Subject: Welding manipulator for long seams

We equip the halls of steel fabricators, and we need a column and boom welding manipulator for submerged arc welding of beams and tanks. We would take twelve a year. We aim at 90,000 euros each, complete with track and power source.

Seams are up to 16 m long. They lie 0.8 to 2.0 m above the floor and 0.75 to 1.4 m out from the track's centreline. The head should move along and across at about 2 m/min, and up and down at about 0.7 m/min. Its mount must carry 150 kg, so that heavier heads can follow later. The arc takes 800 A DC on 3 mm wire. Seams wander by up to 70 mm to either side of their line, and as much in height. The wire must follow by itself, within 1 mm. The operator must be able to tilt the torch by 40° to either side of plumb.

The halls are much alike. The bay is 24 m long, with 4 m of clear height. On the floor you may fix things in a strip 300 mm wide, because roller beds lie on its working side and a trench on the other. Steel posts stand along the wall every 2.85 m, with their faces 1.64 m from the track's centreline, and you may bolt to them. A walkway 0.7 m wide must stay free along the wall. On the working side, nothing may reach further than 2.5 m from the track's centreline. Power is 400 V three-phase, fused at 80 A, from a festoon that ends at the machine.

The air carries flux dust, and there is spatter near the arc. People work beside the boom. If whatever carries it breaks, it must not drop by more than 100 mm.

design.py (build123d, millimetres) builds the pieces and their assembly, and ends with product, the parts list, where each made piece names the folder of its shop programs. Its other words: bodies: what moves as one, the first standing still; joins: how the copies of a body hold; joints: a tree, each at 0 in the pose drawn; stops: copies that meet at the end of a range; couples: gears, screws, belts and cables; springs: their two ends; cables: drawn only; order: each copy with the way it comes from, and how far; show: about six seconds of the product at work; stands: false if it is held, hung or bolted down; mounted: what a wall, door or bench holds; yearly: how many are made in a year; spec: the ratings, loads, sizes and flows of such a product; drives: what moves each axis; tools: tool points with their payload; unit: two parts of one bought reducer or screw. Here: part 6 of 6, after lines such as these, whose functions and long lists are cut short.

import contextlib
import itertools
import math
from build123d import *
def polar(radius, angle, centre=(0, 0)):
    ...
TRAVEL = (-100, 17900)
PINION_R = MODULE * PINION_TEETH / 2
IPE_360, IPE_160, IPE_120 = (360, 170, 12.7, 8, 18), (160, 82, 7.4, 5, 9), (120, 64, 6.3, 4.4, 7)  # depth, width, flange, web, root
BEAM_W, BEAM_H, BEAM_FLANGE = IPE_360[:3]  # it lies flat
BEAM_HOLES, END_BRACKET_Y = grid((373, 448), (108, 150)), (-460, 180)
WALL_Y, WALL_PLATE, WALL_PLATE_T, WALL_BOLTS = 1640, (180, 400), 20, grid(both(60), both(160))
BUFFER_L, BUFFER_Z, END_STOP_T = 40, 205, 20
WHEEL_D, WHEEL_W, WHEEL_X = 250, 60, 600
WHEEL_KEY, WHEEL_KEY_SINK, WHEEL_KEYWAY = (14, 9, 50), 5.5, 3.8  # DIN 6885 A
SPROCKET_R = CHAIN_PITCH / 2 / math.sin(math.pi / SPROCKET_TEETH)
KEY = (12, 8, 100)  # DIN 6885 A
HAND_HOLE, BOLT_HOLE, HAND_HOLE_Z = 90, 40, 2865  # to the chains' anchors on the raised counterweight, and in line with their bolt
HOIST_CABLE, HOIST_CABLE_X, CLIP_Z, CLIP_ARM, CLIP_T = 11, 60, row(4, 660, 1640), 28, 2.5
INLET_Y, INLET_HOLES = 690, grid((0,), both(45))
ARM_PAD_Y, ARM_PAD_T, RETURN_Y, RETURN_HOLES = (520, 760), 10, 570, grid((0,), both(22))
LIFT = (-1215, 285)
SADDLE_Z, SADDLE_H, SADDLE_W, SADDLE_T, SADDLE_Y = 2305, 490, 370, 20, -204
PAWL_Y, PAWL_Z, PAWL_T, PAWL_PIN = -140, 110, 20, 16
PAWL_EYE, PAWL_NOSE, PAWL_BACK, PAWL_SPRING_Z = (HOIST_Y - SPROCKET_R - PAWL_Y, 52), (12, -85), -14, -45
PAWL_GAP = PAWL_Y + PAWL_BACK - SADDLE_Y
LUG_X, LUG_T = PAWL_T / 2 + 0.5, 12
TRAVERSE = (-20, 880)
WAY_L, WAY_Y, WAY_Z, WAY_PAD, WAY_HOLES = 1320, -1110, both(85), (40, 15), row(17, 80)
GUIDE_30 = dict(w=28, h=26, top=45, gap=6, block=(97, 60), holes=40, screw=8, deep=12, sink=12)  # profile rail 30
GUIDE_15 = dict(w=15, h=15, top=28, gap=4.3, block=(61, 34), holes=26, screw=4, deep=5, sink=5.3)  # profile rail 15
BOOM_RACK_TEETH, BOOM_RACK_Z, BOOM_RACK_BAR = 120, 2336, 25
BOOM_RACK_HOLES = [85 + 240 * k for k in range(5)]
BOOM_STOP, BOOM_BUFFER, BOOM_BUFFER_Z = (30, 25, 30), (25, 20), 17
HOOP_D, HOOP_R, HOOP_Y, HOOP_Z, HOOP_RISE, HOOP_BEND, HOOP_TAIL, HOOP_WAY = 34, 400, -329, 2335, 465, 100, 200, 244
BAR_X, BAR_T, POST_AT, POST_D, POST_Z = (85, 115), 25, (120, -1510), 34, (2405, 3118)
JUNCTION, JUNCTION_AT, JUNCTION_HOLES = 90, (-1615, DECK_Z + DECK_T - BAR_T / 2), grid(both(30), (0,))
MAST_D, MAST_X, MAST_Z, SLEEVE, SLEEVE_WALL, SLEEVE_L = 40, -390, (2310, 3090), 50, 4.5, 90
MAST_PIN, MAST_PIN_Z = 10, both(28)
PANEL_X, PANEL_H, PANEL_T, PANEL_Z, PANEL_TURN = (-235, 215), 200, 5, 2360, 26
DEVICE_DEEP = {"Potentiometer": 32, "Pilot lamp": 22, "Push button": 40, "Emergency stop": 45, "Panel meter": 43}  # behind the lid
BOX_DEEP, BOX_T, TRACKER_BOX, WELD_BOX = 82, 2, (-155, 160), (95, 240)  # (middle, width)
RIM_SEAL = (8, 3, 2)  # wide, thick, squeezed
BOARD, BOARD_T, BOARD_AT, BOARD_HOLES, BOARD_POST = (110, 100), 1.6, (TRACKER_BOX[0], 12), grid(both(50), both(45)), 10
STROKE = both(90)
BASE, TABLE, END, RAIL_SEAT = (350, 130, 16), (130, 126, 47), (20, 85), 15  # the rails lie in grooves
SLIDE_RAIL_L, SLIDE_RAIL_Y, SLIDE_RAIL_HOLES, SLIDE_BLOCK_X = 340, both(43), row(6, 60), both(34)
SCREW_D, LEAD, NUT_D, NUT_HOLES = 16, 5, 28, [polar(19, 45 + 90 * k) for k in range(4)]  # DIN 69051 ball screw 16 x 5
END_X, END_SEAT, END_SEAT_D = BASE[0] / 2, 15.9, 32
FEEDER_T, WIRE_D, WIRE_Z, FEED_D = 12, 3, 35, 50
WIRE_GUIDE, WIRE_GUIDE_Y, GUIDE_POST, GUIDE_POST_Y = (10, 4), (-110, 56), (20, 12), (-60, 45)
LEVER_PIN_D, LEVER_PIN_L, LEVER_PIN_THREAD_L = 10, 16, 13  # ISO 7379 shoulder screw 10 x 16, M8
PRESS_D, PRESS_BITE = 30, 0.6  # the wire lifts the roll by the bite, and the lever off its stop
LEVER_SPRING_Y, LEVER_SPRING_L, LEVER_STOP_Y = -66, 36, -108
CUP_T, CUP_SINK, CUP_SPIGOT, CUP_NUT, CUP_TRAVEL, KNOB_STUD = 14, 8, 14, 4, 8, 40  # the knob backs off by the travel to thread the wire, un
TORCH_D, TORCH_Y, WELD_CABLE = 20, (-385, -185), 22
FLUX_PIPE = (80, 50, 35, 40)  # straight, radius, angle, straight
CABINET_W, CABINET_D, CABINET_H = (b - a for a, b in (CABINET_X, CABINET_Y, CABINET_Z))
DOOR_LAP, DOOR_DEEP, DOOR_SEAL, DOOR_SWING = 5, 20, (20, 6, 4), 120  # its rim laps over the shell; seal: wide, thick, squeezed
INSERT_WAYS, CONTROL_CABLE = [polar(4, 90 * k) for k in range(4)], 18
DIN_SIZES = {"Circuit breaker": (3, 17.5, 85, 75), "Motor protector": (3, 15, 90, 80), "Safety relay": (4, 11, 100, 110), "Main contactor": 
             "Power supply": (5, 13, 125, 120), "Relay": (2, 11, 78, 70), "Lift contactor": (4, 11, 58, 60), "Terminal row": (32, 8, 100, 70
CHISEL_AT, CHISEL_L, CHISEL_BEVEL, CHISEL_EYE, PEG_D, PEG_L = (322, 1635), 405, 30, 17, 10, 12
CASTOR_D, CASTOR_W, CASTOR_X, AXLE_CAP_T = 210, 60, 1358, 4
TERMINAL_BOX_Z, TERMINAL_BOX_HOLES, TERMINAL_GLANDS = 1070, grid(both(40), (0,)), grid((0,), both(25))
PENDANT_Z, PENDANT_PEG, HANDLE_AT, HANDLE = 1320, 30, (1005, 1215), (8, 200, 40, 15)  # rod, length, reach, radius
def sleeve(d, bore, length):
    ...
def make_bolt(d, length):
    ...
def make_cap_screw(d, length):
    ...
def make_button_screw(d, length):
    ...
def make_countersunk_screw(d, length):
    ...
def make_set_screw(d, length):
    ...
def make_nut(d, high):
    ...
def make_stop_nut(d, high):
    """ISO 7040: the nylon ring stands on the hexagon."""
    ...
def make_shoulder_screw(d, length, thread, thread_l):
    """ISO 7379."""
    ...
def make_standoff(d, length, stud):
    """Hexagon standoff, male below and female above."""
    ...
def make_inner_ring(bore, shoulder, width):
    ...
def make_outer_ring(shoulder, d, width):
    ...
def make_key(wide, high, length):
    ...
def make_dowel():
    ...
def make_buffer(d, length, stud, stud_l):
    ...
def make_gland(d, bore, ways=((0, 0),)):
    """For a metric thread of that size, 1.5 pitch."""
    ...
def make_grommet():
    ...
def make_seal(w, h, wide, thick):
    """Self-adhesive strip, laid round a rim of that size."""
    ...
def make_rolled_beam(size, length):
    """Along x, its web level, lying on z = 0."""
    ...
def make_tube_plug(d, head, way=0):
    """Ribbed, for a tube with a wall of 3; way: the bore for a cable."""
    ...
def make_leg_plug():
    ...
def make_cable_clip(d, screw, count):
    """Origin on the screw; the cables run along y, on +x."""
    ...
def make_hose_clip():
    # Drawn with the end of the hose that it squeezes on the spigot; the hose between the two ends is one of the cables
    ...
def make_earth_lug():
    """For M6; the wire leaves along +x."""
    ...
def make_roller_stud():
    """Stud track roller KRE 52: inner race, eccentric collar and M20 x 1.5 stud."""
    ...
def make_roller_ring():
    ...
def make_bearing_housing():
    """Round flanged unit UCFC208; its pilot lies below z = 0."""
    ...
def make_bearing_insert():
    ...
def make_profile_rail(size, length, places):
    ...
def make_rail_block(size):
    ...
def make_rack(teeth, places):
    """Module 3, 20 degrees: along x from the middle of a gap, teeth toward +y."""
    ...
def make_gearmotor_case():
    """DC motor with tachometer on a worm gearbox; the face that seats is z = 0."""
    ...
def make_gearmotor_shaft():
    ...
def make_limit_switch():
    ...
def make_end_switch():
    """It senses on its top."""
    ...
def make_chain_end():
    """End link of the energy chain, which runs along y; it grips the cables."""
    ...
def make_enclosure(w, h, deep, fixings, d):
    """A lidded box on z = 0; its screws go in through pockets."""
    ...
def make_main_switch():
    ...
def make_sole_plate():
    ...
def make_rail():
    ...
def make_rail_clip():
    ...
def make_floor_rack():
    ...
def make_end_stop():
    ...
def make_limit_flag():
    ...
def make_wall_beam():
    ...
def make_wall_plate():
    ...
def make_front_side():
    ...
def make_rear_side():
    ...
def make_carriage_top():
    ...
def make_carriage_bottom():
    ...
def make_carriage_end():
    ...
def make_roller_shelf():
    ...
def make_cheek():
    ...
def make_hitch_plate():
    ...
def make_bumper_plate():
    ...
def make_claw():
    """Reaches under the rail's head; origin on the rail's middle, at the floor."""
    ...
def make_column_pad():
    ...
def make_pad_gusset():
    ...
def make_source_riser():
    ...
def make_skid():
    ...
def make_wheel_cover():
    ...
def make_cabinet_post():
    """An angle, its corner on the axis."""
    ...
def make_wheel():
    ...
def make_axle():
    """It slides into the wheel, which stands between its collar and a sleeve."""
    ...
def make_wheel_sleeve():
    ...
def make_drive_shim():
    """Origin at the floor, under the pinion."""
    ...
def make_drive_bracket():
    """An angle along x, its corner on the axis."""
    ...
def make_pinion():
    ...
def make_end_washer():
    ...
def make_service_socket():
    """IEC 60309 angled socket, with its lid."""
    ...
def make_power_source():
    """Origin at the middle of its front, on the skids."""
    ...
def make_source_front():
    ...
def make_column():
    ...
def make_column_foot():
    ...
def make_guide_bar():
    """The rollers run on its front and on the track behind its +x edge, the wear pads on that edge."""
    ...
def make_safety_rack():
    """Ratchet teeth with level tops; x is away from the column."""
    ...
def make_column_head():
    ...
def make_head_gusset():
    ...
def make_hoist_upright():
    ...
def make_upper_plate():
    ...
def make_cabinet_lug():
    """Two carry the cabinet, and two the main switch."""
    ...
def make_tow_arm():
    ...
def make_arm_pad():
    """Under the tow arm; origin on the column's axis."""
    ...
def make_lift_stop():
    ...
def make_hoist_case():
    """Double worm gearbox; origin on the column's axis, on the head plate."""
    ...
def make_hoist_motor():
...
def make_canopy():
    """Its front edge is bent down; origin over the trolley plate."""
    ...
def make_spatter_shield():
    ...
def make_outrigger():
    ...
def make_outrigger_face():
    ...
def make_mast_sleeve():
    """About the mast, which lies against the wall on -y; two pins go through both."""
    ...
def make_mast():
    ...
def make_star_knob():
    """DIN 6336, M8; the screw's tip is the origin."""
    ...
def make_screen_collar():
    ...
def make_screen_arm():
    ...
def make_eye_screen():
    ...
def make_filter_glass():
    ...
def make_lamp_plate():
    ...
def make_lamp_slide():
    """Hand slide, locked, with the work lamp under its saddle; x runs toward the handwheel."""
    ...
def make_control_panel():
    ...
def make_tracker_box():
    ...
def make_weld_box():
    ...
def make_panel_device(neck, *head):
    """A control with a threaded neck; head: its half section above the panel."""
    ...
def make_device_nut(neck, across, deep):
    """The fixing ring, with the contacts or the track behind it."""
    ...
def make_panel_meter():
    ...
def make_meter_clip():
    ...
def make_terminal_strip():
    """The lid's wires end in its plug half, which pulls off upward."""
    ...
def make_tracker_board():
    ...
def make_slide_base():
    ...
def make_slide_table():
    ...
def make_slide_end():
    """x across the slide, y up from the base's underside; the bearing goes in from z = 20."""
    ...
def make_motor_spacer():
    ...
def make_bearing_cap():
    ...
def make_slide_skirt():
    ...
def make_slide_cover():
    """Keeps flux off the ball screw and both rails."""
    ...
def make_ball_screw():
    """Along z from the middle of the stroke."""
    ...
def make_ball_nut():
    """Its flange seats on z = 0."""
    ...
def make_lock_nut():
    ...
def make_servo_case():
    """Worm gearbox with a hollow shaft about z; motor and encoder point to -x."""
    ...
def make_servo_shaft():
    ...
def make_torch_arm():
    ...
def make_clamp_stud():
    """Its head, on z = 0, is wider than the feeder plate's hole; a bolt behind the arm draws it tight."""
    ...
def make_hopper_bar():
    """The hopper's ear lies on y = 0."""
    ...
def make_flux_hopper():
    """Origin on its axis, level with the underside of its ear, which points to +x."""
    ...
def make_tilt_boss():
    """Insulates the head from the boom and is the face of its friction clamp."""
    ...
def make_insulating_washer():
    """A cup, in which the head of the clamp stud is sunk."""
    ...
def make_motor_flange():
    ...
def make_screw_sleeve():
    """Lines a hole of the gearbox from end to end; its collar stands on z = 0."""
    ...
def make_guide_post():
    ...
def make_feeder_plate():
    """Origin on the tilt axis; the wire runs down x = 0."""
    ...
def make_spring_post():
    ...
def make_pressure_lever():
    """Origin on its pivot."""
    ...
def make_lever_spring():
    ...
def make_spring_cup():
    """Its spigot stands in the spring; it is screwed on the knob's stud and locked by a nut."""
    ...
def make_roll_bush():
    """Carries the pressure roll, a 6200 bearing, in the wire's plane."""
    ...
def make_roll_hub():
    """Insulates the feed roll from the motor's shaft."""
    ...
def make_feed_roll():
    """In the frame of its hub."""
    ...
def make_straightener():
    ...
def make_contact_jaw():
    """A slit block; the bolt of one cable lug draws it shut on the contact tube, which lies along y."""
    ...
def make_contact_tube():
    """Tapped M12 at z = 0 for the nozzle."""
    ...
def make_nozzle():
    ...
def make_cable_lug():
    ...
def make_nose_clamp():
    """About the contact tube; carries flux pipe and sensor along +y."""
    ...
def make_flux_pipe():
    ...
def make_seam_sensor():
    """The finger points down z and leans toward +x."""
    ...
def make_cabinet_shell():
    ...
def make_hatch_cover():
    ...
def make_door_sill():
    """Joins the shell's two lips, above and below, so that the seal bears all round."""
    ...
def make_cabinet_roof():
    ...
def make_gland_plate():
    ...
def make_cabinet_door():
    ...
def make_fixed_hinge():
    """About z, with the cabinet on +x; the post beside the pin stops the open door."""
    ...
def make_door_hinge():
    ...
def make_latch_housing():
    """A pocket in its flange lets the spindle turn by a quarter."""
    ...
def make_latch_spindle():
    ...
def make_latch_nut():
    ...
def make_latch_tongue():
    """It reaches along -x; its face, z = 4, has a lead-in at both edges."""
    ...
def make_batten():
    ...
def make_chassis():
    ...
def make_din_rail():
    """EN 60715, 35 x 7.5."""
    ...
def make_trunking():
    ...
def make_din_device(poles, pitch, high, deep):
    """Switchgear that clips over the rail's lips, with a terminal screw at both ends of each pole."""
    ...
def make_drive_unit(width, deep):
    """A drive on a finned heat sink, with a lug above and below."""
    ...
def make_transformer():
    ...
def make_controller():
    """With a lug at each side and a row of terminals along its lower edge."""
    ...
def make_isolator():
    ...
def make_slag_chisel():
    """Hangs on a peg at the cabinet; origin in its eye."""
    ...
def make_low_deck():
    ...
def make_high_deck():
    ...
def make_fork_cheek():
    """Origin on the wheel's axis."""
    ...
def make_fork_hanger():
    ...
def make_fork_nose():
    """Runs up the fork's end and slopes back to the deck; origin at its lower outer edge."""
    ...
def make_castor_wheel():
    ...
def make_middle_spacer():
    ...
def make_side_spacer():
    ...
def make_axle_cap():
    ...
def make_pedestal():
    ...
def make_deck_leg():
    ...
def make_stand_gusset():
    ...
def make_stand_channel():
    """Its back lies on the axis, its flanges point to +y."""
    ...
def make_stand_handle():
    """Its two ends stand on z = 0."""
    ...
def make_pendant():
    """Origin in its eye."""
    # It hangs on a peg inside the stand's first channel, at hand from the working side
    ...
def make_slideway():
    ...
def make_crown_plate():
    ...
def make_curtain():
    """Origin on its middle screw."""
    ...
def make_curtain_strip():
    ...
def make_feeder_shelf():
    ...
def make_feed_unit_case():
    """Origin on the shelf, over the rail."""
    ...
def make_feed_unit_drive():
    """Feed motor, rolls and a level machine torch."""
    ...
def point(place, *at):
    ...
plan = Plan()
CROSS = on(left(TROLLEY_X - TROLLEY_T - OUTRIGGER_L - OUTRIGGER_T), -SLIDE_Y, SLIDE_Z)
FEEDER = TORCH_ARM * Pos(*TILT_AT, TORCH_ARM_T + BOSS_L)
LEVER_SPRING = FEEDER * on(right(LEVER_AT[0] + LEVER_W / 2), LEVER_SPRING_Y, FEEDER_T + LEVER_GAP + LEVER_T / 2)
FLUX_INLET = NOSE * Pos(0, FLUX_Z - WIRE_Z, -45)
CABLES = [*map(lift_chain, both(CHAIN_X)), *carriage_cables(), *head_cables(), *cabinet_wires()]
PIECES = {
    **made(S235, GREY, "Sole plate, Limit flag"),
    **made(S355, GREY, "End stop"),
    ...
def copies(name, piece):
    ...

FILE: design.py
if __name__ == "__main__":
    assembly = Compound(children=[
        *copies("Sole plate", make_sole_plate()),  # Sole plate
        *copies("Rail", make_rail()),  # Rail
        *copies("End stop", make_end_stop()),  # End stop
        *copies("Limit flag", make_limit_flag()),  # Limit flag
        *copies("End buffer", make_buffer(80, BUFFER_L, 12, 18)),  # End buffer
        *copies("Floor rack", make_floor_rack()),  # Floor rack
        *copies("Cap screw M8x35", make_cap_screw(8, 35)),  # Cap screw M8x35
        *copies("Rail clip", make_rail_clip()),  # Rail clip
        *copies("Bolt M12x35", make_bolt(12, 35)),  # Bolt M12x35
        *copies("Carriage top", make_carriage_top()),  # Carriage top
        *copies("Front side", make_front_side()),  # Front side
        *copies("Rear side", make_rear_side()),  # Rear side
        *copies("Carriage bottom", make_carriage_bottom()),  # Carriage bottom
        *copies("Carriage end", make_carriage_end()),  # Carriage end
        *copies("Roller shelf", make_roller_shelf()),  # Roller shelf
        *copies("Cheek", make_cheek()),  # Cheek
        *copies("Hitch plate", make_hitch_plate()),  # Hitch plate
        *copies("Bumper plate", make_bumper_plate()),  # Bumper plate
        *copies("Column pad", make_column_pad()),  # Column pad
        *copies("Pad gusset", make_pad_gusset()),  # Pad gusset
        *copies("Source riser", make_source_riser()),  # Source riser
        *copies("Skid", make_skid()),  # Skid
        *copies("Wheel cover", make_wheel_cover()),  # Wheel cover
        *copies("Cabinet post", make_cabinet_post()),  # Cabinet post
        *copies("Wheel", make_wheel()),  # Wheel
        *copies("Axle", make_axle()),  # Axle
        *copies("Wheel key", make_key(*WHEEL_KEY)),  # Wheel key
        *copies("Wheel sleeve", make_wheel_sleeve()),  # Wheel sleeve
        *copies("Bearing housing", make_bearing_housing()),  # Bearing housing
        *copies("Bearing insert", make_bearing_insert()),  # Bearing insert
        *copies("Bolt M12x25", make_bolt(12, 25)),  # Bolt M12x25
        *copies("Set screw M8x6", make_set_screw(8, 6)),  # Set screw M8x6
        *copies("Roller stud", make_roller_stud()),  # Roller stud
        *copies("Roller ring", make_roller_ring()),  # Roller ring
        *copies("Thin nut M20", make_nut(20, 10)),  # Thin nut M20
        *copies("Drive shim", make_drive_shim()),  # Drive shim
        *copies("Bolt M10x25", make_bolt(10, 25)),  # Bolt M10x25
        *copies("Drive bracket", make_drive_bracket()),  # Drive bracket
        *copies("Travel gearmotor case", make_gearmotor_case()),  # Travel gearmotor case
        *copies("Travel gearmotor shaft", make_gearmotor_shaft()),  # Travel gearmotor shaft
        *copies("Pinion", make_pinion()),  # Pinion
        *copies("End washer", make_end_washer()),  # End washer
        *copies("Button screw M6x12", make_button_screw(6, 12)),  # Button screw M6x12
        *copies("Cap screw M8x80", make_cap_screw(8, 80)),  # Cap screw M8x80
        *copies("Bolt M10x20", make_bolt(10, 20)),  # Bolt M10x20
        *copies("Limit switch", make_limit_switch()),  # Limit switch
        *copies("Cap screw M5x16", make_cap_screw(5, 16)),  # Cap screw M5x16
        *copies("Earth lug", make_earth_lug()),  # Earth lug
        *copies("Spring washer M6", sleeve(11.8, 6.1, 1.6)),  # Spring washer M6
        *copies("Bolt M6x16", make_bolt(6, 16)),  # Bolt M6x16
        *copies("Service socket", make_service_socket()),  # Service socket
        *copies("Claw", make_claw()),  # Claw
        *copies("Bolt M10x30", make_bolt(10, 30)),  # Bolt M10x30
        *copies("Column", make_column()),  # Column
        *copies("Guide bar", make_guide_bar()),  # Guide bar
        *copies("Safety rack", make_safety_rack()),  # Safety rack
        *copies("Column foot", make_column_foot()),  # Column foot
        *copies("Column head", make_column_head()),  # Column head
        *copies("Head gusset", make_head_gusset()),  # Head gusset
        *copies("Hoist upright", make_hoist_upright()),  # Hoist upright
        *copies("Cabinet lug", make_cabinet_lug()),  # Cabinet lug
        *copies("Tow arm", make_tow_arm()),  # Tow arm
        *copies("Arm pad", make_arm_pad()),  # Arm pad
        *copies("Lift stop", make_lift_stop()),  # Lift stop
        *copies("Counterweight", make_counterweight()),  # Counterweight
        *copies("Weight eye", make_weight_eye()),  # Weight eye
        *copies("Guide button", make_guide_button()),  # Guide button
        *copies("Chain anchor", make_chain_anchor()),  # Chain anchor
        *copies("Bolt M16x100", make_bolt(16, 100)),  # Bolt M16x100
        *copies("Stop nut M16", make_stop_nut(16, 14.8)),  # Stop nut M16
        *copies("Hoist gearbox", make_hoist_case()),  # Hoist gearbox
        *copies("Hoist motor", make_hoist_motor()),  # Hoist motor
        *copies("Hoist shaft", make_hoist_shaft()),  # Hoist shaft
        *copies("Key", make_key(*KEY)),  # Key
        *copies("Sprocket", make_sprocket()),  # Sprocket
        *copies("Set screw M8x16", make_set_screw(8, 16)),  # Set screw M8x16
        *copies("Bolt M12x40", make_bolt(12, 40)),  # Bolt M12x40
        *copies("Chain guard", make_chain_guard()),  # Chain guard
        *copies("Bolt M6x12", make_bolt(6, 12)),  # Bolt M6x12
        *copies("Upper plate", make_upper_plate()),  # Upper plate
        *copies("Hole plug", make_tube_plug(HAND_HOLE + 6, HAND_HOLE + 10)),  # Hole plug
        *copies("Bolt hole plug", make_tube_plug(BOLT_HOLE + 6, BOLT_HOLE + 10)),  # Bolt hole plug
        *copies("Main switch", make_main_switch()),  # Main switch

        *copies("Small cable clip", make_cable_clip(HOIST_CABLE, 6, 1)),  # Small cable clip
        *copies("Supply box", make_enclosure(110, 130, 90, INLET_HOLES, 6)),  # Supply box
        *copies("Cap screw M6x12", make_cap_screw(6, 12)),  # Cap screw M6x12
        *copies("Return block", make_enclosure(70, 70, 50, RETURN_HOLES, 6)),  # Return block
        *copies("Bolt M20x40", make_bolt(20, 40)),  # Bolt M20x40
        *copies("Saddle side", make_saddle_side()),  # Saddle side
        *copies("Wear pad", make_wear_pad()),  # Wear pad
        *copies("Countersunk screw M5x16", make_countersunk_screw(5, 16)),  # Countersunk screw M5x16
        *copies("Saddle plate", make_saddle_plate()),  # Saddle plate
        *copies("Stop rib", make_stop_rib()),  # Stop rib
        *copies("Pawl stop", make_pawl_stop()),  # Pawl stop
        *copies("Pawl lug", make_pawl_lug()),  # Pawl lug
        *copies("Cap screw M8x12", make_cap_screw(8, 12)),  # Cap screw M8x12
        *copies("Pawl spring", make_pawl_spring()),  # Pawl spring
        *copies("Pawl", make_pawl()),  # Pawl
        *copies("Pawl pin", make_shoulder_screw(PAWL_PIN, 2 * (LUG_X + LUG_T), 12, 18)),  # Pawl pin
        *copies("Stop nut M12", make_stop_nut(12, 10.8)),  # Stop nut M12
        *copies("Side cover", make_side_cover()),  # Side cover
        *copies("Arch leg", make_arch_leg()),  # Arch leg
        *copies("Arch bracket", make_arch_bracket()),  # Arch bracket
        *copies("Leg gusset", make_leg_gusset()),  # Leg gusset
        *copies("Cable arch", make_cable_arch()),  # Cable arch
        *copies("Leg plug", make_leg_plug()),  # Leg plug
        *copies("Twin cable clip", make_cable_clip(WELD_CABLE, 10, 2)),  # Twin cable clip
        *copies("Boom", make_boom()),  # Boom
        *copies("Root flange", make_root_flange()),  # Root flange
        *copies("Outer boom", make_outer_boom()),  # Outer boom
        *copies("Boom cap", make_boom_cap()),  # Boom cap
        *copies("Way pad", make_way_pad()),  # Way pad
        *copies("Boom stop", make_boom_stop()),  # Boom stop
        *copies("Cable duct", make_cable_duct()),  # Cable duct
        *copies("Trough stay", make_trough_stay()),  # Trough stay
        *copies("Trough", make_trough()),  # Trough
        *copies("Turn plate", make_turn_plate()),  # Turn plate
        *copies("Boom buffer", make_buffer(*BOOM_BUFFER, 6, 18)),  # Boom buffer
        *copies("End switch", make_end_switch()),  # End switch
        *copies("Chain end", make_chain_end()),  # Chain end
        *copies("Cap screw M5x50", make_cap_screw(5, 50)),  # Cap screw M5x50
        *copies("Bolt M10x16", make_bolt(10, 16)),  # Bolt M10x16
        *copies("Hoop", make_hoop()),  # Hoop
        *copies("Hoop bush", make_tube_plug(HOOP_D, HOOP_D - 1, CONTROL_CABLE + 3)),  # Hoop bush
        *copies("Boom rail", make_profile_rail(GUIDE_30, WAY_L, WAY_HOLES)),  # Boom rail
        *copies("Cap screw M8x25", make_cap_screw(8, 25)),  # Cap screw M8x25
        *copies("Rack bar", make_rack_bar()),  # Rack bar
        *copies("Boom rack", make_rack(BOOM_RACK_TEETH, BOOM_RACK_HOLES)),  # Boom rack
        *copies("Cap screw M8x55", make_cap_screw(8, 55)),  # Cap screw M8x55
        *copies("Duct strap", make_duct_strap()),  # Duct strap
        *copies("Button screw M5x12", make_button_screw(5, 12)),  # Button screw M5x12
        *copies("Nut M5", make_nut(5, 4.7)),  # Nut M5
        *copies("Bolt M16x40", make_bolt(16, 40)),  # Bolt M16x40
        *copies("Boom block", make_rail_block(GUIDE_30)),  # Boom block
        *copies("Trolley plate", make_trolley_plate()),  # Trolley plate
        *copies("Trolley deck", make_trolley_deck()),  # Trolley deck
        *copies("Stop dog", make_stop_dog()),  # Stop dog
        *copies("Switch flag", make_switch_flag()),  # Switch flag
        *copies("Link shelf", make_link_shelf()),  # Link shelf
        *copies("Cross tube", make_cross_tube()),  # Cross tube
        *copies("Tube stub", make_tube_stub()),  # Tube stub
        *copies("Narrow stool", make_narrow_stool()),  # Narrow stool
        *copies("Post bar", make_post_bar()),  # Post bar
        *copies("Reel post", make_reel_post()),  # Reel post
        *copies("Spindle block", make_spindle_block()),  # Spindle block
        *copies("Lamp plate", make_lamp_plate()),  # Lamp plate
        *copies("Mast sleeve", make_mast_sleeve()),  # Mast sleeve
        *copies("Spatter shield", make_spatter_shield()),  # Spatter shield
        *copies("Outrigger", make_outrigger()),  # Outrigger
        *copies("Outrigger face", make_outrigger_face()),  # Outrigger face
        *copies("Post plug", make_tube_plug(POST_D, POST_D)),  # Post plug
        *copies("Slide base", make_slide_base()),  # Slide base
        *copies("Dowel pin", make_dowel()),  # Dowel pin
        *copies("Slide rail", make_profile_rail(GUIDE_15, SLIDE_RAIL_L, SLIDE_RAIL_HOLES)),  # Slide rail
        *copies("Cap screw M4x20", make_cap_screw(4, 20)),  # Cap screw M4x20
        *copies("Slide block", make_rail_block(GUIDE_15)),  # Slide block
        *copies("Slide table", make_slide_table()),  # Slide table
        *copies("Ball screw", make_ball_screw()),  # Ball screw
        *copies("Ball nut", make_ball_nut()),  # Ball nut
        *copies("Cap screw M5x20", make_cap_screw(5, 20)),  # Cap screw M5x20
        *copies("Cap screw M4x35", make_cap_screw(4, 35)),  # Cap screw M4x35
        *copies("Slide end", make_slide_end()),  # Slide end
        *copies("Slide buffer", make_buffer(15, END_X - TABLE[0] / 2 - STROKE[1], 4, 10)),  # Slide buffer
        *copies("Cap screw M6x35", make_cap_screw(6, 35)),  # Cap screw M6x35
        *copies("Floating bearing inner", make_inner_ring(12, 18, 10)),  # Floating bearing inner
        *copies("Floating bearing outer", make_outer_ring(18, 32, 10)),  # Floating bearing outer
        *copies("Bearing cap", make_bearing_cap()),  # Bearing cap
        *copies("Button screw M5x10", make_button_screw(5, 10)),  # Button screw M5x10
        *copies("Fixed bearing inner", make_inner_ring(12, 18, END_SEAT)),  # Fixed bearing inner
        *copies("Fixed bearing outer", make_outer_ring(18, 32, END_SEAT)),  # Fixed bearing outer
        *copies("Lock nut", make_lock_nut()),  # Lock nut
        *copies("Motor spacer", make_motor_spacer()),  # Motor spacer
        *copies("Servo gearmotor case", make_servo_case()),  # Servo gearmotor case
        *copies("Servo gearmotor shaft", make_servo_shaft()),  # Servo gearmotor shaft
        *copies("Cap screw M5x70", make_cap_screw(5, 70)),  # Cap screw M5x70
        *copies("Slide skirt", make_slide_skirt()),  # Slide skirt
        *copies("Slide cover", make_slide_cover()),  # Slide cover
        *copies("Button screw M4x10", make_button_screw(4, 10)),  # Button screw M4x10
        *copies("Torch arm", make_torch_arm()),  # Torch arm
        *copies("Hopper bar", make_hopper_bar()),  # Hopper bar
        *copies("Cap screw M6x30", make_cap_screw(6, 30)),  # Cap screw M6x30
        *copies("Tilt boss", make_tilt_boss()),  # Tilt boss
        *copies("Feeder plate", make_feeder_plate()),  # Feeder plate
        *copies("Spring post", make_spring_post()),  # Spring post
        *copies("Guide post", make_guide_post()),  # Guide post
        *copies("Feed gearmotor case", make_gearmotor_case()),  # Feed gearmotor case
        *copies("Feed gearmotor shaft", make_gearmotor_shaft()),  # Feed gearmotor shaft
        *copies("Motor flange", make_motor_flange()),  # Motor flange
        *copies("Roll hub", make_roll_hub()),  # Roll hub
        *copies("Feed roll", make_feed_roll()),  # Feed roll
        *copies("Set screw M4x10", make_set_screw(4, 10)),  # Set screw M4x10
        *copies("Screw sleeve", make_screw_sleeve()),  # Screw sleeve
        *copies("Cap screw M6x90", make_cap_screw(6, 90)),  # Cap screw M6x90
        *copies("Cap screw M6x10", make_cap_screw(6, 10)),  # Cap screw M6x10
        *copies("Pressure lever", make_pressure_lever()),  # Pressure lever
        *copies("Cap screw M4x6", make_cap_screw(4, 6)),  # Cap screw M4x6
        *copies("Roll bush", make_roll_bush()),  # Roll bush
        *copies("Pressure roll inner", make_inner_ring(10, 16.4, 9)),  # Pressure roll inner
        *copies("Pressure roll outer", make_outer_ring(16.4, PRESS_D, 9)),  # Pressure roll outer
        *copies("Lever pin", make_shoulder_screw(LEVER_PIN_D, LEVER_PIN_L, 8, LEVER_PIN_THREAD_L)),  # Lever pin
        *copies("Spring cup", make_spring_cup()),  # Spring cup
        *copies("Star knob", make_star_knob()),  # Star knob
        *copies("Thin nut M8", make_nut(8, CUP_NUT)),  # Thin nut M8
        *copies("Lever spring", make_lever_spring()),  # Lever spring
        *copies("Straightener", make_straightener()),  # Straightener
        *copies("Cap screw M6x20", make_cap_screw(6, 20)),  # Cap screw M6x20
        *copies("Contact jaw", make_contact_jaw()),  # Contact jaw
        *copies("Contact tube", make_contact_tube()),  # Contact tube
        *copies("Cable lug", make_cable_lug()),  # Cable lug
        *copies("Bolt M8x60", make_bolt(8, 60)),  # Bolt M8x60
        *copies("Nozzle", make_nozzle()),  # Nozzle
        *copies("Nose clamp", make_nose_clamp()),  # Nose clamp
        *copies("Flux pipe", make_flux_pipe()),  # Flux pipe
        *copies("Seam sensor", make_seam_sensor()),  # Seam sensor
        *copies("Set screw M6x12", make_set_screw(6, 12)),  # Set screw M6x12
        *copies("Insulating washer", make_insulating_washer()),  # Insulating washer
        *copies("Clamp stud", make_clamp_stud()),  # Clamp stud
        *copies("Spring washer M12", sleeve(29, 13, 3)),  # Spring washer M12
        *copies("Bolt M12x30", make_bolt(12, 30)),  # Bolt M12x30
        *copies("Wire guide", sleeve(*WIRE_GUIDE, WIRE_GUIDE_Y[1] - WIRE_GUIDE_Y[0])),  # Wire guide
        *copies("Flux hopper", make_flux_hopper()),  # Flux hopper
        *copies("Bolt M8x20", make_bolt(8, 20)),  # Bolt M8x20
        *copies("Hose clip", make_hose_clip()),  # Hose clip
        *copies("Canopy", make_canopy()),  # Canopy
        *copies("Junction box", make_enclosure(JUNCTION, JUNCTION, 50, [polar(x, -45) for x, y in JUNCTION_HOLES], 5)),  # Junction box
        *copies("Mast", make_mast()),  # Mast
        *copies("Mast pin", make_shoulder_screw(MAST_PIN, SLEEVE, 8, 11)),  # Mast pin
        *copies("Stop nut M8", make_stop_nut(8, 6.8)),  # Stop nut M8
        *copies("Lamp slide", make_lamp_slide()),  # Lamp slide
        *copies("Control panel", make_control_panel()),  # Control panel
        *copies("Cable gland", make_gland(20, 14)),  # Cable gland
        *copies("Board post", make_standoff(3, BOARD_POST, PANEL_T)),  # Board post
        *copies("Tracker board", make_tracker_board()),  # Tracker board
        *copies("Cap screw M3x6", make_cap_screw(3, 6)),  # Cap screw M3x6
        *copies("Terminal strip", make_terminal_strip()),  # Terminal strip
        *copies("Tracker box seal", make_seal(TRACKER_BOX[1], PANEL_H, *RIM_SEAL[:2])),  # Tracker box seal
        *copies("Weld box seal", make_seal(WELD_BOX[1], PANEL_H, *RIM_SEAL[:2])),  # Weld box seal
        *copies("Box post", make_standoff(5, BOX_DEEP - BOX_T, PANEL_T)),  # Box post
        *copies("Tracker box", make_tracker_box()),  # Tracker box
        *copies("Potentiometer", make_panel_device(22, (14.5, 0), (14.5, 6), (11, 8), (9.5, 26), (0, 26))),  # Potentiometer
        *copies("Potentiometer fixing", make_device_nut(22, 24, DEVICE_DEEP["Potentiometer"])),  # Potentiometer fixing
        *copies("Pilot lamp", make_panel_device(10, (7, 0), (7, 3), (3, 6), (0, 6))),  # Pilot lamp
        *copies("Pilot lamp fixing", make_device_nut(10, 10, DEVICE_DEEP["Pilot lamp"])),  # Pilot lamp fixing
        *copies("Button screw M5x8", make_button_screw(5, 8)),  # Button screw M5x8
        *copies("Weld box", make_weld_box()),  # Weld box
        *copies("Push button", make_panel_device(22, (14.7, 0), (14.7, 11), (11.3, 11), (11.3, 10), (0, 10))),  # Push button
        *copies("Push button fixing", make_device_nut(22, 30, DEVICE_DEEP["Push button"])),  # Push button fixing
        *copies("Emergency stop", make_panel_device(22, (14.7, 0), (14.7, 11), (9, 11), (9, 20), (20, 20), (20, 31), (13, 39), (0, 39))),  # Emergency stop
        *copies("Emergency stop fixing", make_device_nut(22, 30, DEVICE_DEEP["Emergency stop"])),  # Emergency stop fixing
        *copies("Panel meter", make_panel_meter()),  # Panel meter
        *copies("Panel meter fixing", make_meter_clip()),  # Panel meter fixing
        *copies("Screen collar", make_screen_collar()),  # Screen collar
        *copies("Screen arm", make_screen_arm()),  # Screen arm
        *copies("Eye screen", make_eye_screen()),  # Eye screen
        *copies("Filter glass", make_filter_glass()),  # Filter glass
        *copies("Set screw M6x10", make_set_screw(6, 10)),  # Set screw M6x10
        *copies("Mast plug", make_tube_plug(MAST_D, MAST_D + 8)),  # Mast plug
        *copies("Hub spindle", make_hub_spindle()),  # Hub spindle
        *copies("Reel hub", make_reel_hub()),  # Reel hub
        *copies("Wire basket", make_wire_basket()),  # Wire basket
        *copies("Wire coil", make_wire_coil()),  # Wire coil
        *copies("Hub nut", make_hub_nut()),  # Hub nut
        *copies("Bin", make_bin()),  # Bin
        *copies("Cabinet shell", make_cabinet_shell()),  # Cabinet shell
        *copies("Batten", make_batten()),  # Batten
        *copies("Cabinet roof", make_cabinet_roof()),  # Cabinet roof
        *copies("Gland plate", make_gland_plate()),  # Gland plate
        *copies("Door sill", make_door_sill()),  # Door sill
        *copies("Insert gland", make_gland(20, 5.2, INSERT_WAYS)),  # Insert gland
        *copies("Wide gland", make_gland(25, CONTROL_CABLE + 1)),  # Wide gland
        *copies("Hatch cover", make_hatch_cover()),  # Hatch cover
        *copies("Grommet", make_grommet()),  # Grommet
        *copies("Peg", make_shoulder_screw(PEG_D, PEG_L, 8, 11)),  # Peg
        *copies("Pendant peg", make_shoulder_screw(PEG_D, PENDANT_PEG, 8, 11)),  # Pendant peg
        *copies("Nut M8", make_nut(8, 6.8)),  # Nut M8
        *copies("Isolator", make_isolator()),  # Isolator
        *copies("Bolt M8x16", make_bolt(8, 16)),  # Bolt M8x16
        *copies("Chassis", make_chassis()),  # Chassis
        *copies("DIN rail", make_din_rail()),  # DIN rail
        *copies("Circuit breaker", make_din_device(*DIN_SIZES["Circuit breaker"])),  # Circuit breaker
        *copies("Motor protector", make_din_device(*DIN_SIZES["Motor protector"])),  # Motor protector
        *copies("Safety relay", make_din_device(*DIN_SIZES["Safety relay"])),  # Safety relay
        *copies("Main contactor", make_din_device(*DIN_SIZES["Main contactor"])),  # Main contactor
        *copies("Power supply", make_din_device(*DIN_SIZES["Power supply"])),  # Power supply
        *copies("Relay", make_din_device(*DIN_SIZES["Relay"])),  # Relay
        *copies("Lift contactor", make_din_device(*DIN_SIZES["Lift contactor"])),  # Lift contactor
        *copies("Terminal row", make_din_device(*DIN_SIZES["Terminal row"])),  # Terminal row
        *copies("Socket breaker", make_din_device(*DIN_SIZES["Socket breaker"])),  # Socket breaker
        *copies("Trunking", make_trunking()),  # Trunking
        *copies("Inverter", make_drive_unit(100, 140)),  # Inverter
        *copies("DC drive", make_drive_unit(100, 90)),  # DC drive
        *copies("Transformer", make_transformer()),  # Transformer
        *copies("Controller", make_controller()),  # Controller
        *copies("Cabinet door", make_cabinet_door()),  # Cabinet door
        *copies("Door seal", make_seal(CABINET_W - 10, CABINET_H - 10, *DOOR_SEAL[:2])),  # Door seal
        *copies("Latch housing", make_latch_housing()),  # Latch housing
        *copies("Latch spindle", make_latch_spindle()),  # Latch spindle
        *copies("Latch nut", make_latch_nut()),  # Latch nut
        *copies("Latch tongue", make_latch_tongue()),  # Latch tongue
        *copies("Fixed hinge", make_fixed_hinge()),  # Fixed hinge
        *copies("Door hinge", make_door_hinge()),  # Door hinge
        *copies("Nut M6", make_nut(6, 5.2)),  # Nut M6
        *copies("Bolt M6x10", make_bolt(6, 10)),  # Bolt M6x10
        *copies("Slag chisel", make_slag_chisel()),  # Slag chisel
        *copies("Power source", make_power_source()),  # Power source
        *copies("Source front", make_source_front()),  # Source front
        *copies("Low deck", make_low_deck()),  # Low deck
        *copies("Fork hanger", make_fork_hanger()),  # Fork hanger
        *copies("Fork cheek", make_fork_cheek()),  # Fork cheek
        *copies("Fork nose", make_fork_nose()),  # Fork nose
        *copies("Pedestal", make_pedestal()),  # Pedestal
        *copies("Stand gusset", make_stand_gusset()),  # Stand gusset
        *copies("Deck leg", make_deck_leg()),  # Deck leg
        *copies("High deck", make_high_deck()),  # High deck
        *copies("Stand channel", make_stand_channel()),  # Stand channel
        *copies("Slideway", make_slideway()),  # Slideway
        *copies("Stand handle", make_stand_handle()),  # Stand handle
        *copies("Crown plate", make_crown_plate()),  # Crown plate
        *copies("Wide stool", make_wide_stool()),  # Wide stool
        *copies("Feeder shelf", make_feeder_shelf()),  # Feeder shelf
        *copies("Castor wheel", make_castor_wheel()),  # Castor wheel
        *copies("Middle spacer", make_middle_spacer()),  # Middle spacer
        *copies("Wheel bearing inner", make_inner_ring(20, 28.6, 14)),  # Wheel bearing inner
        *copies("Wheel bearing outer", make_outer_ring(28.6, 47, 14)),  # Wheel bearing outer
        *copies("Side spacer", make_side_spacer()),  # Side spacer
        *copies("Axle cap", make_axle_cap()),  # Axle cap
        *copies("Bolt M20x180", make_bolt(20, 180)),  # Bolt M20x180
        *copies("Stop nut M20", make_stop_nut(20, 18)),  # Stop nut M20
        *copies("Curtain", make_curtain()),  # Curtain
        *copies("Curtain strip", make_curtain_strip()),  # Curtain strip
        *copies("Terminal box", make_enclosure(110, 110, 65, TERMINAL_BOX_HOLES, 5)),  # Terminal box
        *copies("Cap screw M5x12", make_cap_screw(5, 12)),  # Cap screw M5x12
        *copies("Side feeder case", make_feed_unit_case()),  # Side feeder case
        *copies("Side feeder drive", make_feed_unit_drive()),  # Side feeder drive
        *copies("Pendant", make_pendant()),  # Pendant
        *copies("Wall beam", make_wall_beam()),  # Wall beam
        *copies("Strut", make_rolled_beam(IPE_160, WALL_Y - WALL_PLATE_T - BEAM_W / 2)),  # Strut
        *copies("Wall plate", make_wall_plate()),  # Wall plate
        *copies("End bracket", make_rolled_beam(IPE_120, END_BRACKET_Y[1] - END_BRACKET_Y[0])),  # End bracket
    ])

PER_MM = 180 / math.pi / PINION_R  # degrees of a pinion
SEAM = 2000
ROLLED = {wheel: round(360 * SEAM / math.pi / d) for wheel, d in (("wheel 1", WHEEL_D), ("wheel 2", WHEEL_D), ("stand wheel", -CASTOR_D))}
FLUX_MOUTH = FLUX_INLET * Rot(0, 0, -90) * Pos(FLUX_PIPE[1], 0, FLUX_PIPE[0]) * Rot(0, FLUX_PIPE[2], 0) * Pos(-FLUX_PIPE[1], 0, FLUX_PIPE[3] - 3)
product = {
    "name": "Column and boom welding manipulator",
    "yearly": 12,
    "pieces": PIECES,
    "bodies": plan.bodies,
    # Screws in what turns, the grub screws and those that seat the springs go in with thread locker, which no join names
    "joins": plan.joins,
    "joints": plan.joints,
    "stops": [{"joint": joint, "at": at, "between": [a, b]} for joint, at, a, b in (
        ("travel", TRAVEL[0], "Bumper plate-1", "End buffer-1"), ("travel", TRAVEL[1], "Fork nose-1", "End buffer-2"),
        ("lift", LIFT[0], "Stop rib-1", "Lift stop-1"), ("lift", LIFT[1], "Stop rib-2", "Lift stop-2"),
        ("traverse", TRAVERSE[0], "Stop dog-1", "Boom buffer-1"), ("traverse", TRAVERSE[1], "Stop dog-1", "Boom buffer-2"),
        ("cross slide", STROKE[1], "Slide table-1", "Slide buffer-1"), ("cross slide", STROKE[0], "Slide table-1", "Slide buffer-2"),
        ("height slide", STROKE[1], "Slide table-2", "Slide buffer-3"), ("height slide", STROKE[0], "Slide table-2", "Slide buffer-4"),
        ("pawl", 0, "Pawl-1", "Pawl stop-1"), ("door", DOOR_SWING, "Door hinge-1", "Fixed hinge-1"),
        *[(f"latch {k}", at, f"Latch spindle-{k}", f"Latch housing-{k}") for k in (1, 2) for at in (0, 90)])],
    "couples": [
        *[{"follows": f"travel pinion {k}", "drive": "travel", "ratio": PER_MM, "between": [f"Pinion-{k}", "Floor rack-1"]} for k in (1, 2)],
        {"follows": "traverse pinion", "drive": "traverse", "ratio": -PER_MM, "between": ["Pinion-3", "Boom rack-1"]},
        # The two roller chains are the cables of these couples
        {"follows": "sprockets", "drive": "lift", "ratio": -180 / math.pi / SPROCKET_R, "cable": True},
        {"follows": "counterweight", "drive": "lift", "ratio": -1, "cable": True},
        *[{"follows": f"{name} screw", "drive": name, "ratio": -360 / LEAD, "between": [f"Ball screw-{k}", f"Ball nut-{k}"], "unit": True}
          for k, name in enumerate(("cross slide", "height slide"), 1)]],
    "springs": [
        {"copy": "Pawl spring-1", "from": ["saddle", [0, SADDLE_Y, SADDLE_Z + PAWL_Z + PAWL_SPRING_Z]], "to": ["pawl", [0, SADDLE_Y + PAWL_GAP, SADDLE_Z + PAWL_Z + PAWL_SPRING_Z]]},
        {"copy": "Lever spring-1", "from": ["pressure lever", point(LEVER_SPRING)], "to": ["torch", point(LEVER_SPRING, 0, 0, LEVER_SPRING_L)]}],
    # Rails
    #   400 V 3~ 71 A, fused with 80 A in the hall, whose festoon ends at the tow arm: supply box -> 26 mm cable -> lockable main switch, which
    #       cuts off the whole machine -> 26 mm cable -> power source (own switch, fan and thermal cut-out) -> 44 V DC 800 A, by two 22 mm
    #       cables through the energy chain to the contact jaw, and back from the work by the return block and two more
    #   400 V 3~ 20 A: the main switch's 20 A fuses -> 13 mm cable (2.5 mm2) -> terminals -> 11 mm leads -> isolator -> three breakers side by side:
    #       C10 -> two main contactors in series -> drives; C10 -> power supply; C16 with 30 mA -> service socket, which is an outlet
    #   42 V AC 15 A: fused transformer behind the main contactors -> two DC drives (48 V, 2 x 12 A each) and the side feeder
    #   24 V DC 10 A: power supply -> controller, safety relay, relays, limit switches and panel; through the second main contactor -> tracker board
    #   earth: supply cable -> terminals -> a stud each on chassis, door and carriage; the motors and the source by their own cables.
    #       Only the feeder plate and what stands on it are at the wire's potential; the feed motor is insulated from them
    # Loads
    #   hoist motor, 0.18 kW: motor protector -> line contactor, whose coil the controller works -> inverter 0.37 kW -> 11 mm cable up the
    #       column, which also takes the brake; its contactor is worked by the inverter's brake output, and it falls shut without current
    #   two travel motors, 2.6 A rated, 5.2 A peak each: in parallel on one channel of the first DC drive, a 9 mm cable each, so that they
    #       have one voltage and share the load; the first one's tachometer closes the loop
    #   traverse and wire feed motors, the same, with tachometers: second DC drive -> 18 mm control cable -> junction box -> an 8 mm cable each
    #   two slide motors, 2.4 A rated, with encoders: an H-bridge each on the tracker board, limited to 1.6 A; 7 mm cables to J2 and J3,
    #       whose seventh core takes the NO outputs of the slide's two end switches: they stop it 5 mm before its buffers, and give its zero
    #   seam sensor: 7 mm cable to J4; the tracker's knobs and lamps: J5; the tracker's supply: terminal strip -> 7 mm cable -> J1
    #   pendant, held to run: up, down, left, right, in, out -> 11 mm cable -> terminals -> controller
    #   each of these six directions: controller -> its own limit switch (5 mm cable) -> its own relay -> direction input of its drive:
    #       up and down to the inverter, left and right to the first DC drive, in and out to the second
    #   weld box: volts, wire speed, travel speed, start, stop, wire up, wire down and two meters -> terminal strip -> 12 mm cable -> junction
    #       box -> control cable -> controller, which latches the start, and runs arc start, travel and burn-back through the set values
    #       of the drives and the seventh relay, on the source's remote input (11 mm grey cable); the work lamp hangs on the strip
    #   side feeder: 11 mm cable by way of the stand's terminal box
    #   stop buttons on the pendant, the weld box and the cabinet's door: two channels in series into the safety relay, which drops both main
    #       contactors and the source's enable; its reset is on the door
    # The side feeder is parked: for its use one pair of welding cables is moved over to it
    "cables": CABLES,
    "drives": [
        {"joint": "travel", "by": ["Travel gearmotor case-1", "Travel gearmotor shaft-1"], "rated": 2000, "peak": 4000, "speed": 33},
        {"joint": "lift", "by": ["Hoist gearbox-1", "Hoist shaft-1"], "rated": 6000, "peak": 11000, "speed": 11.7, "brake": True},
        {"joint": "traverse", "by": ["Travel gearmotor case-3", "Travel gearmotor shaft-3"], "rated": 1000, "peak": 2000, "speed": 33},
        {"joint": "cross slide", "by": ["Servo gearmotor case-1", "Servo gearmotor shaft-1"], "rated": 1200, "peak": 1200, "speed": 12},  # at the board's limit of 1.6 A
        {"joint": "height slide", "by": ["Servo gearmotor case-2", "Servo gearmotor shaft-2"], "rated": 1200, "peak": 1200, "speed": 12},
        {"joint": "wire feed", "by": ["Feed gearmotor case-1", "Feed gearmotor shaft-1"], "rated": 8, "peak": 16, "speed": 340}],
    # The rated load hangs on the head mount at the boom's tip; the torch itself takes only flux and the drag of its leads.
    "tools": [{"on": "Outrigger face-1", "at": point(CROSS), "payload_kg": 150},
              {"on": "Nozzle-1", "at": point(FEEDER, 0, TORCH_Y[0] - 32, WIRE_Z), "payload_kg": 10}],
    "order": plan.steps[0],
    "show": [{"move": {"travel": SEAM, "lift": -800, "traverse": 450, **ROLLED}, "seconds": 2}, {"move": {"cross slide": 60, "height slide": -80}, "seconds": 1},
             {"move": {"travel": 0, "wire feed": -1440, "reel": -360, **dict.fromkeys(ROLLED, 0)}, "seconds": 2.5, "steady": True},
             {"move": {"lift": 0, "traverse": 0, "cross slide": 0, "height slide": 0}, "seconds": 1.5}],
    "stands": False,
    # The M16 anchors in the floor and the bolts in the wall's steelwork belong to the hall and aren't drawn
    "mounted": [f"{piece}-{k + 1}" for piece in ("Sole plate", "Wall plate") for k in range(len(plan.places[piece]))],
    # The mass is an estimate: 1850 kg for the machine and 2500 kg for its runway.
    "spec": {"grams": 4350000, "volts": 400, "flows": [{"of": "flux", "bar": 0, "in": point(FLUX_INLET, 0, 0, 3), "out": point(FLUX_MOUTH), "bore": 12}]},
}
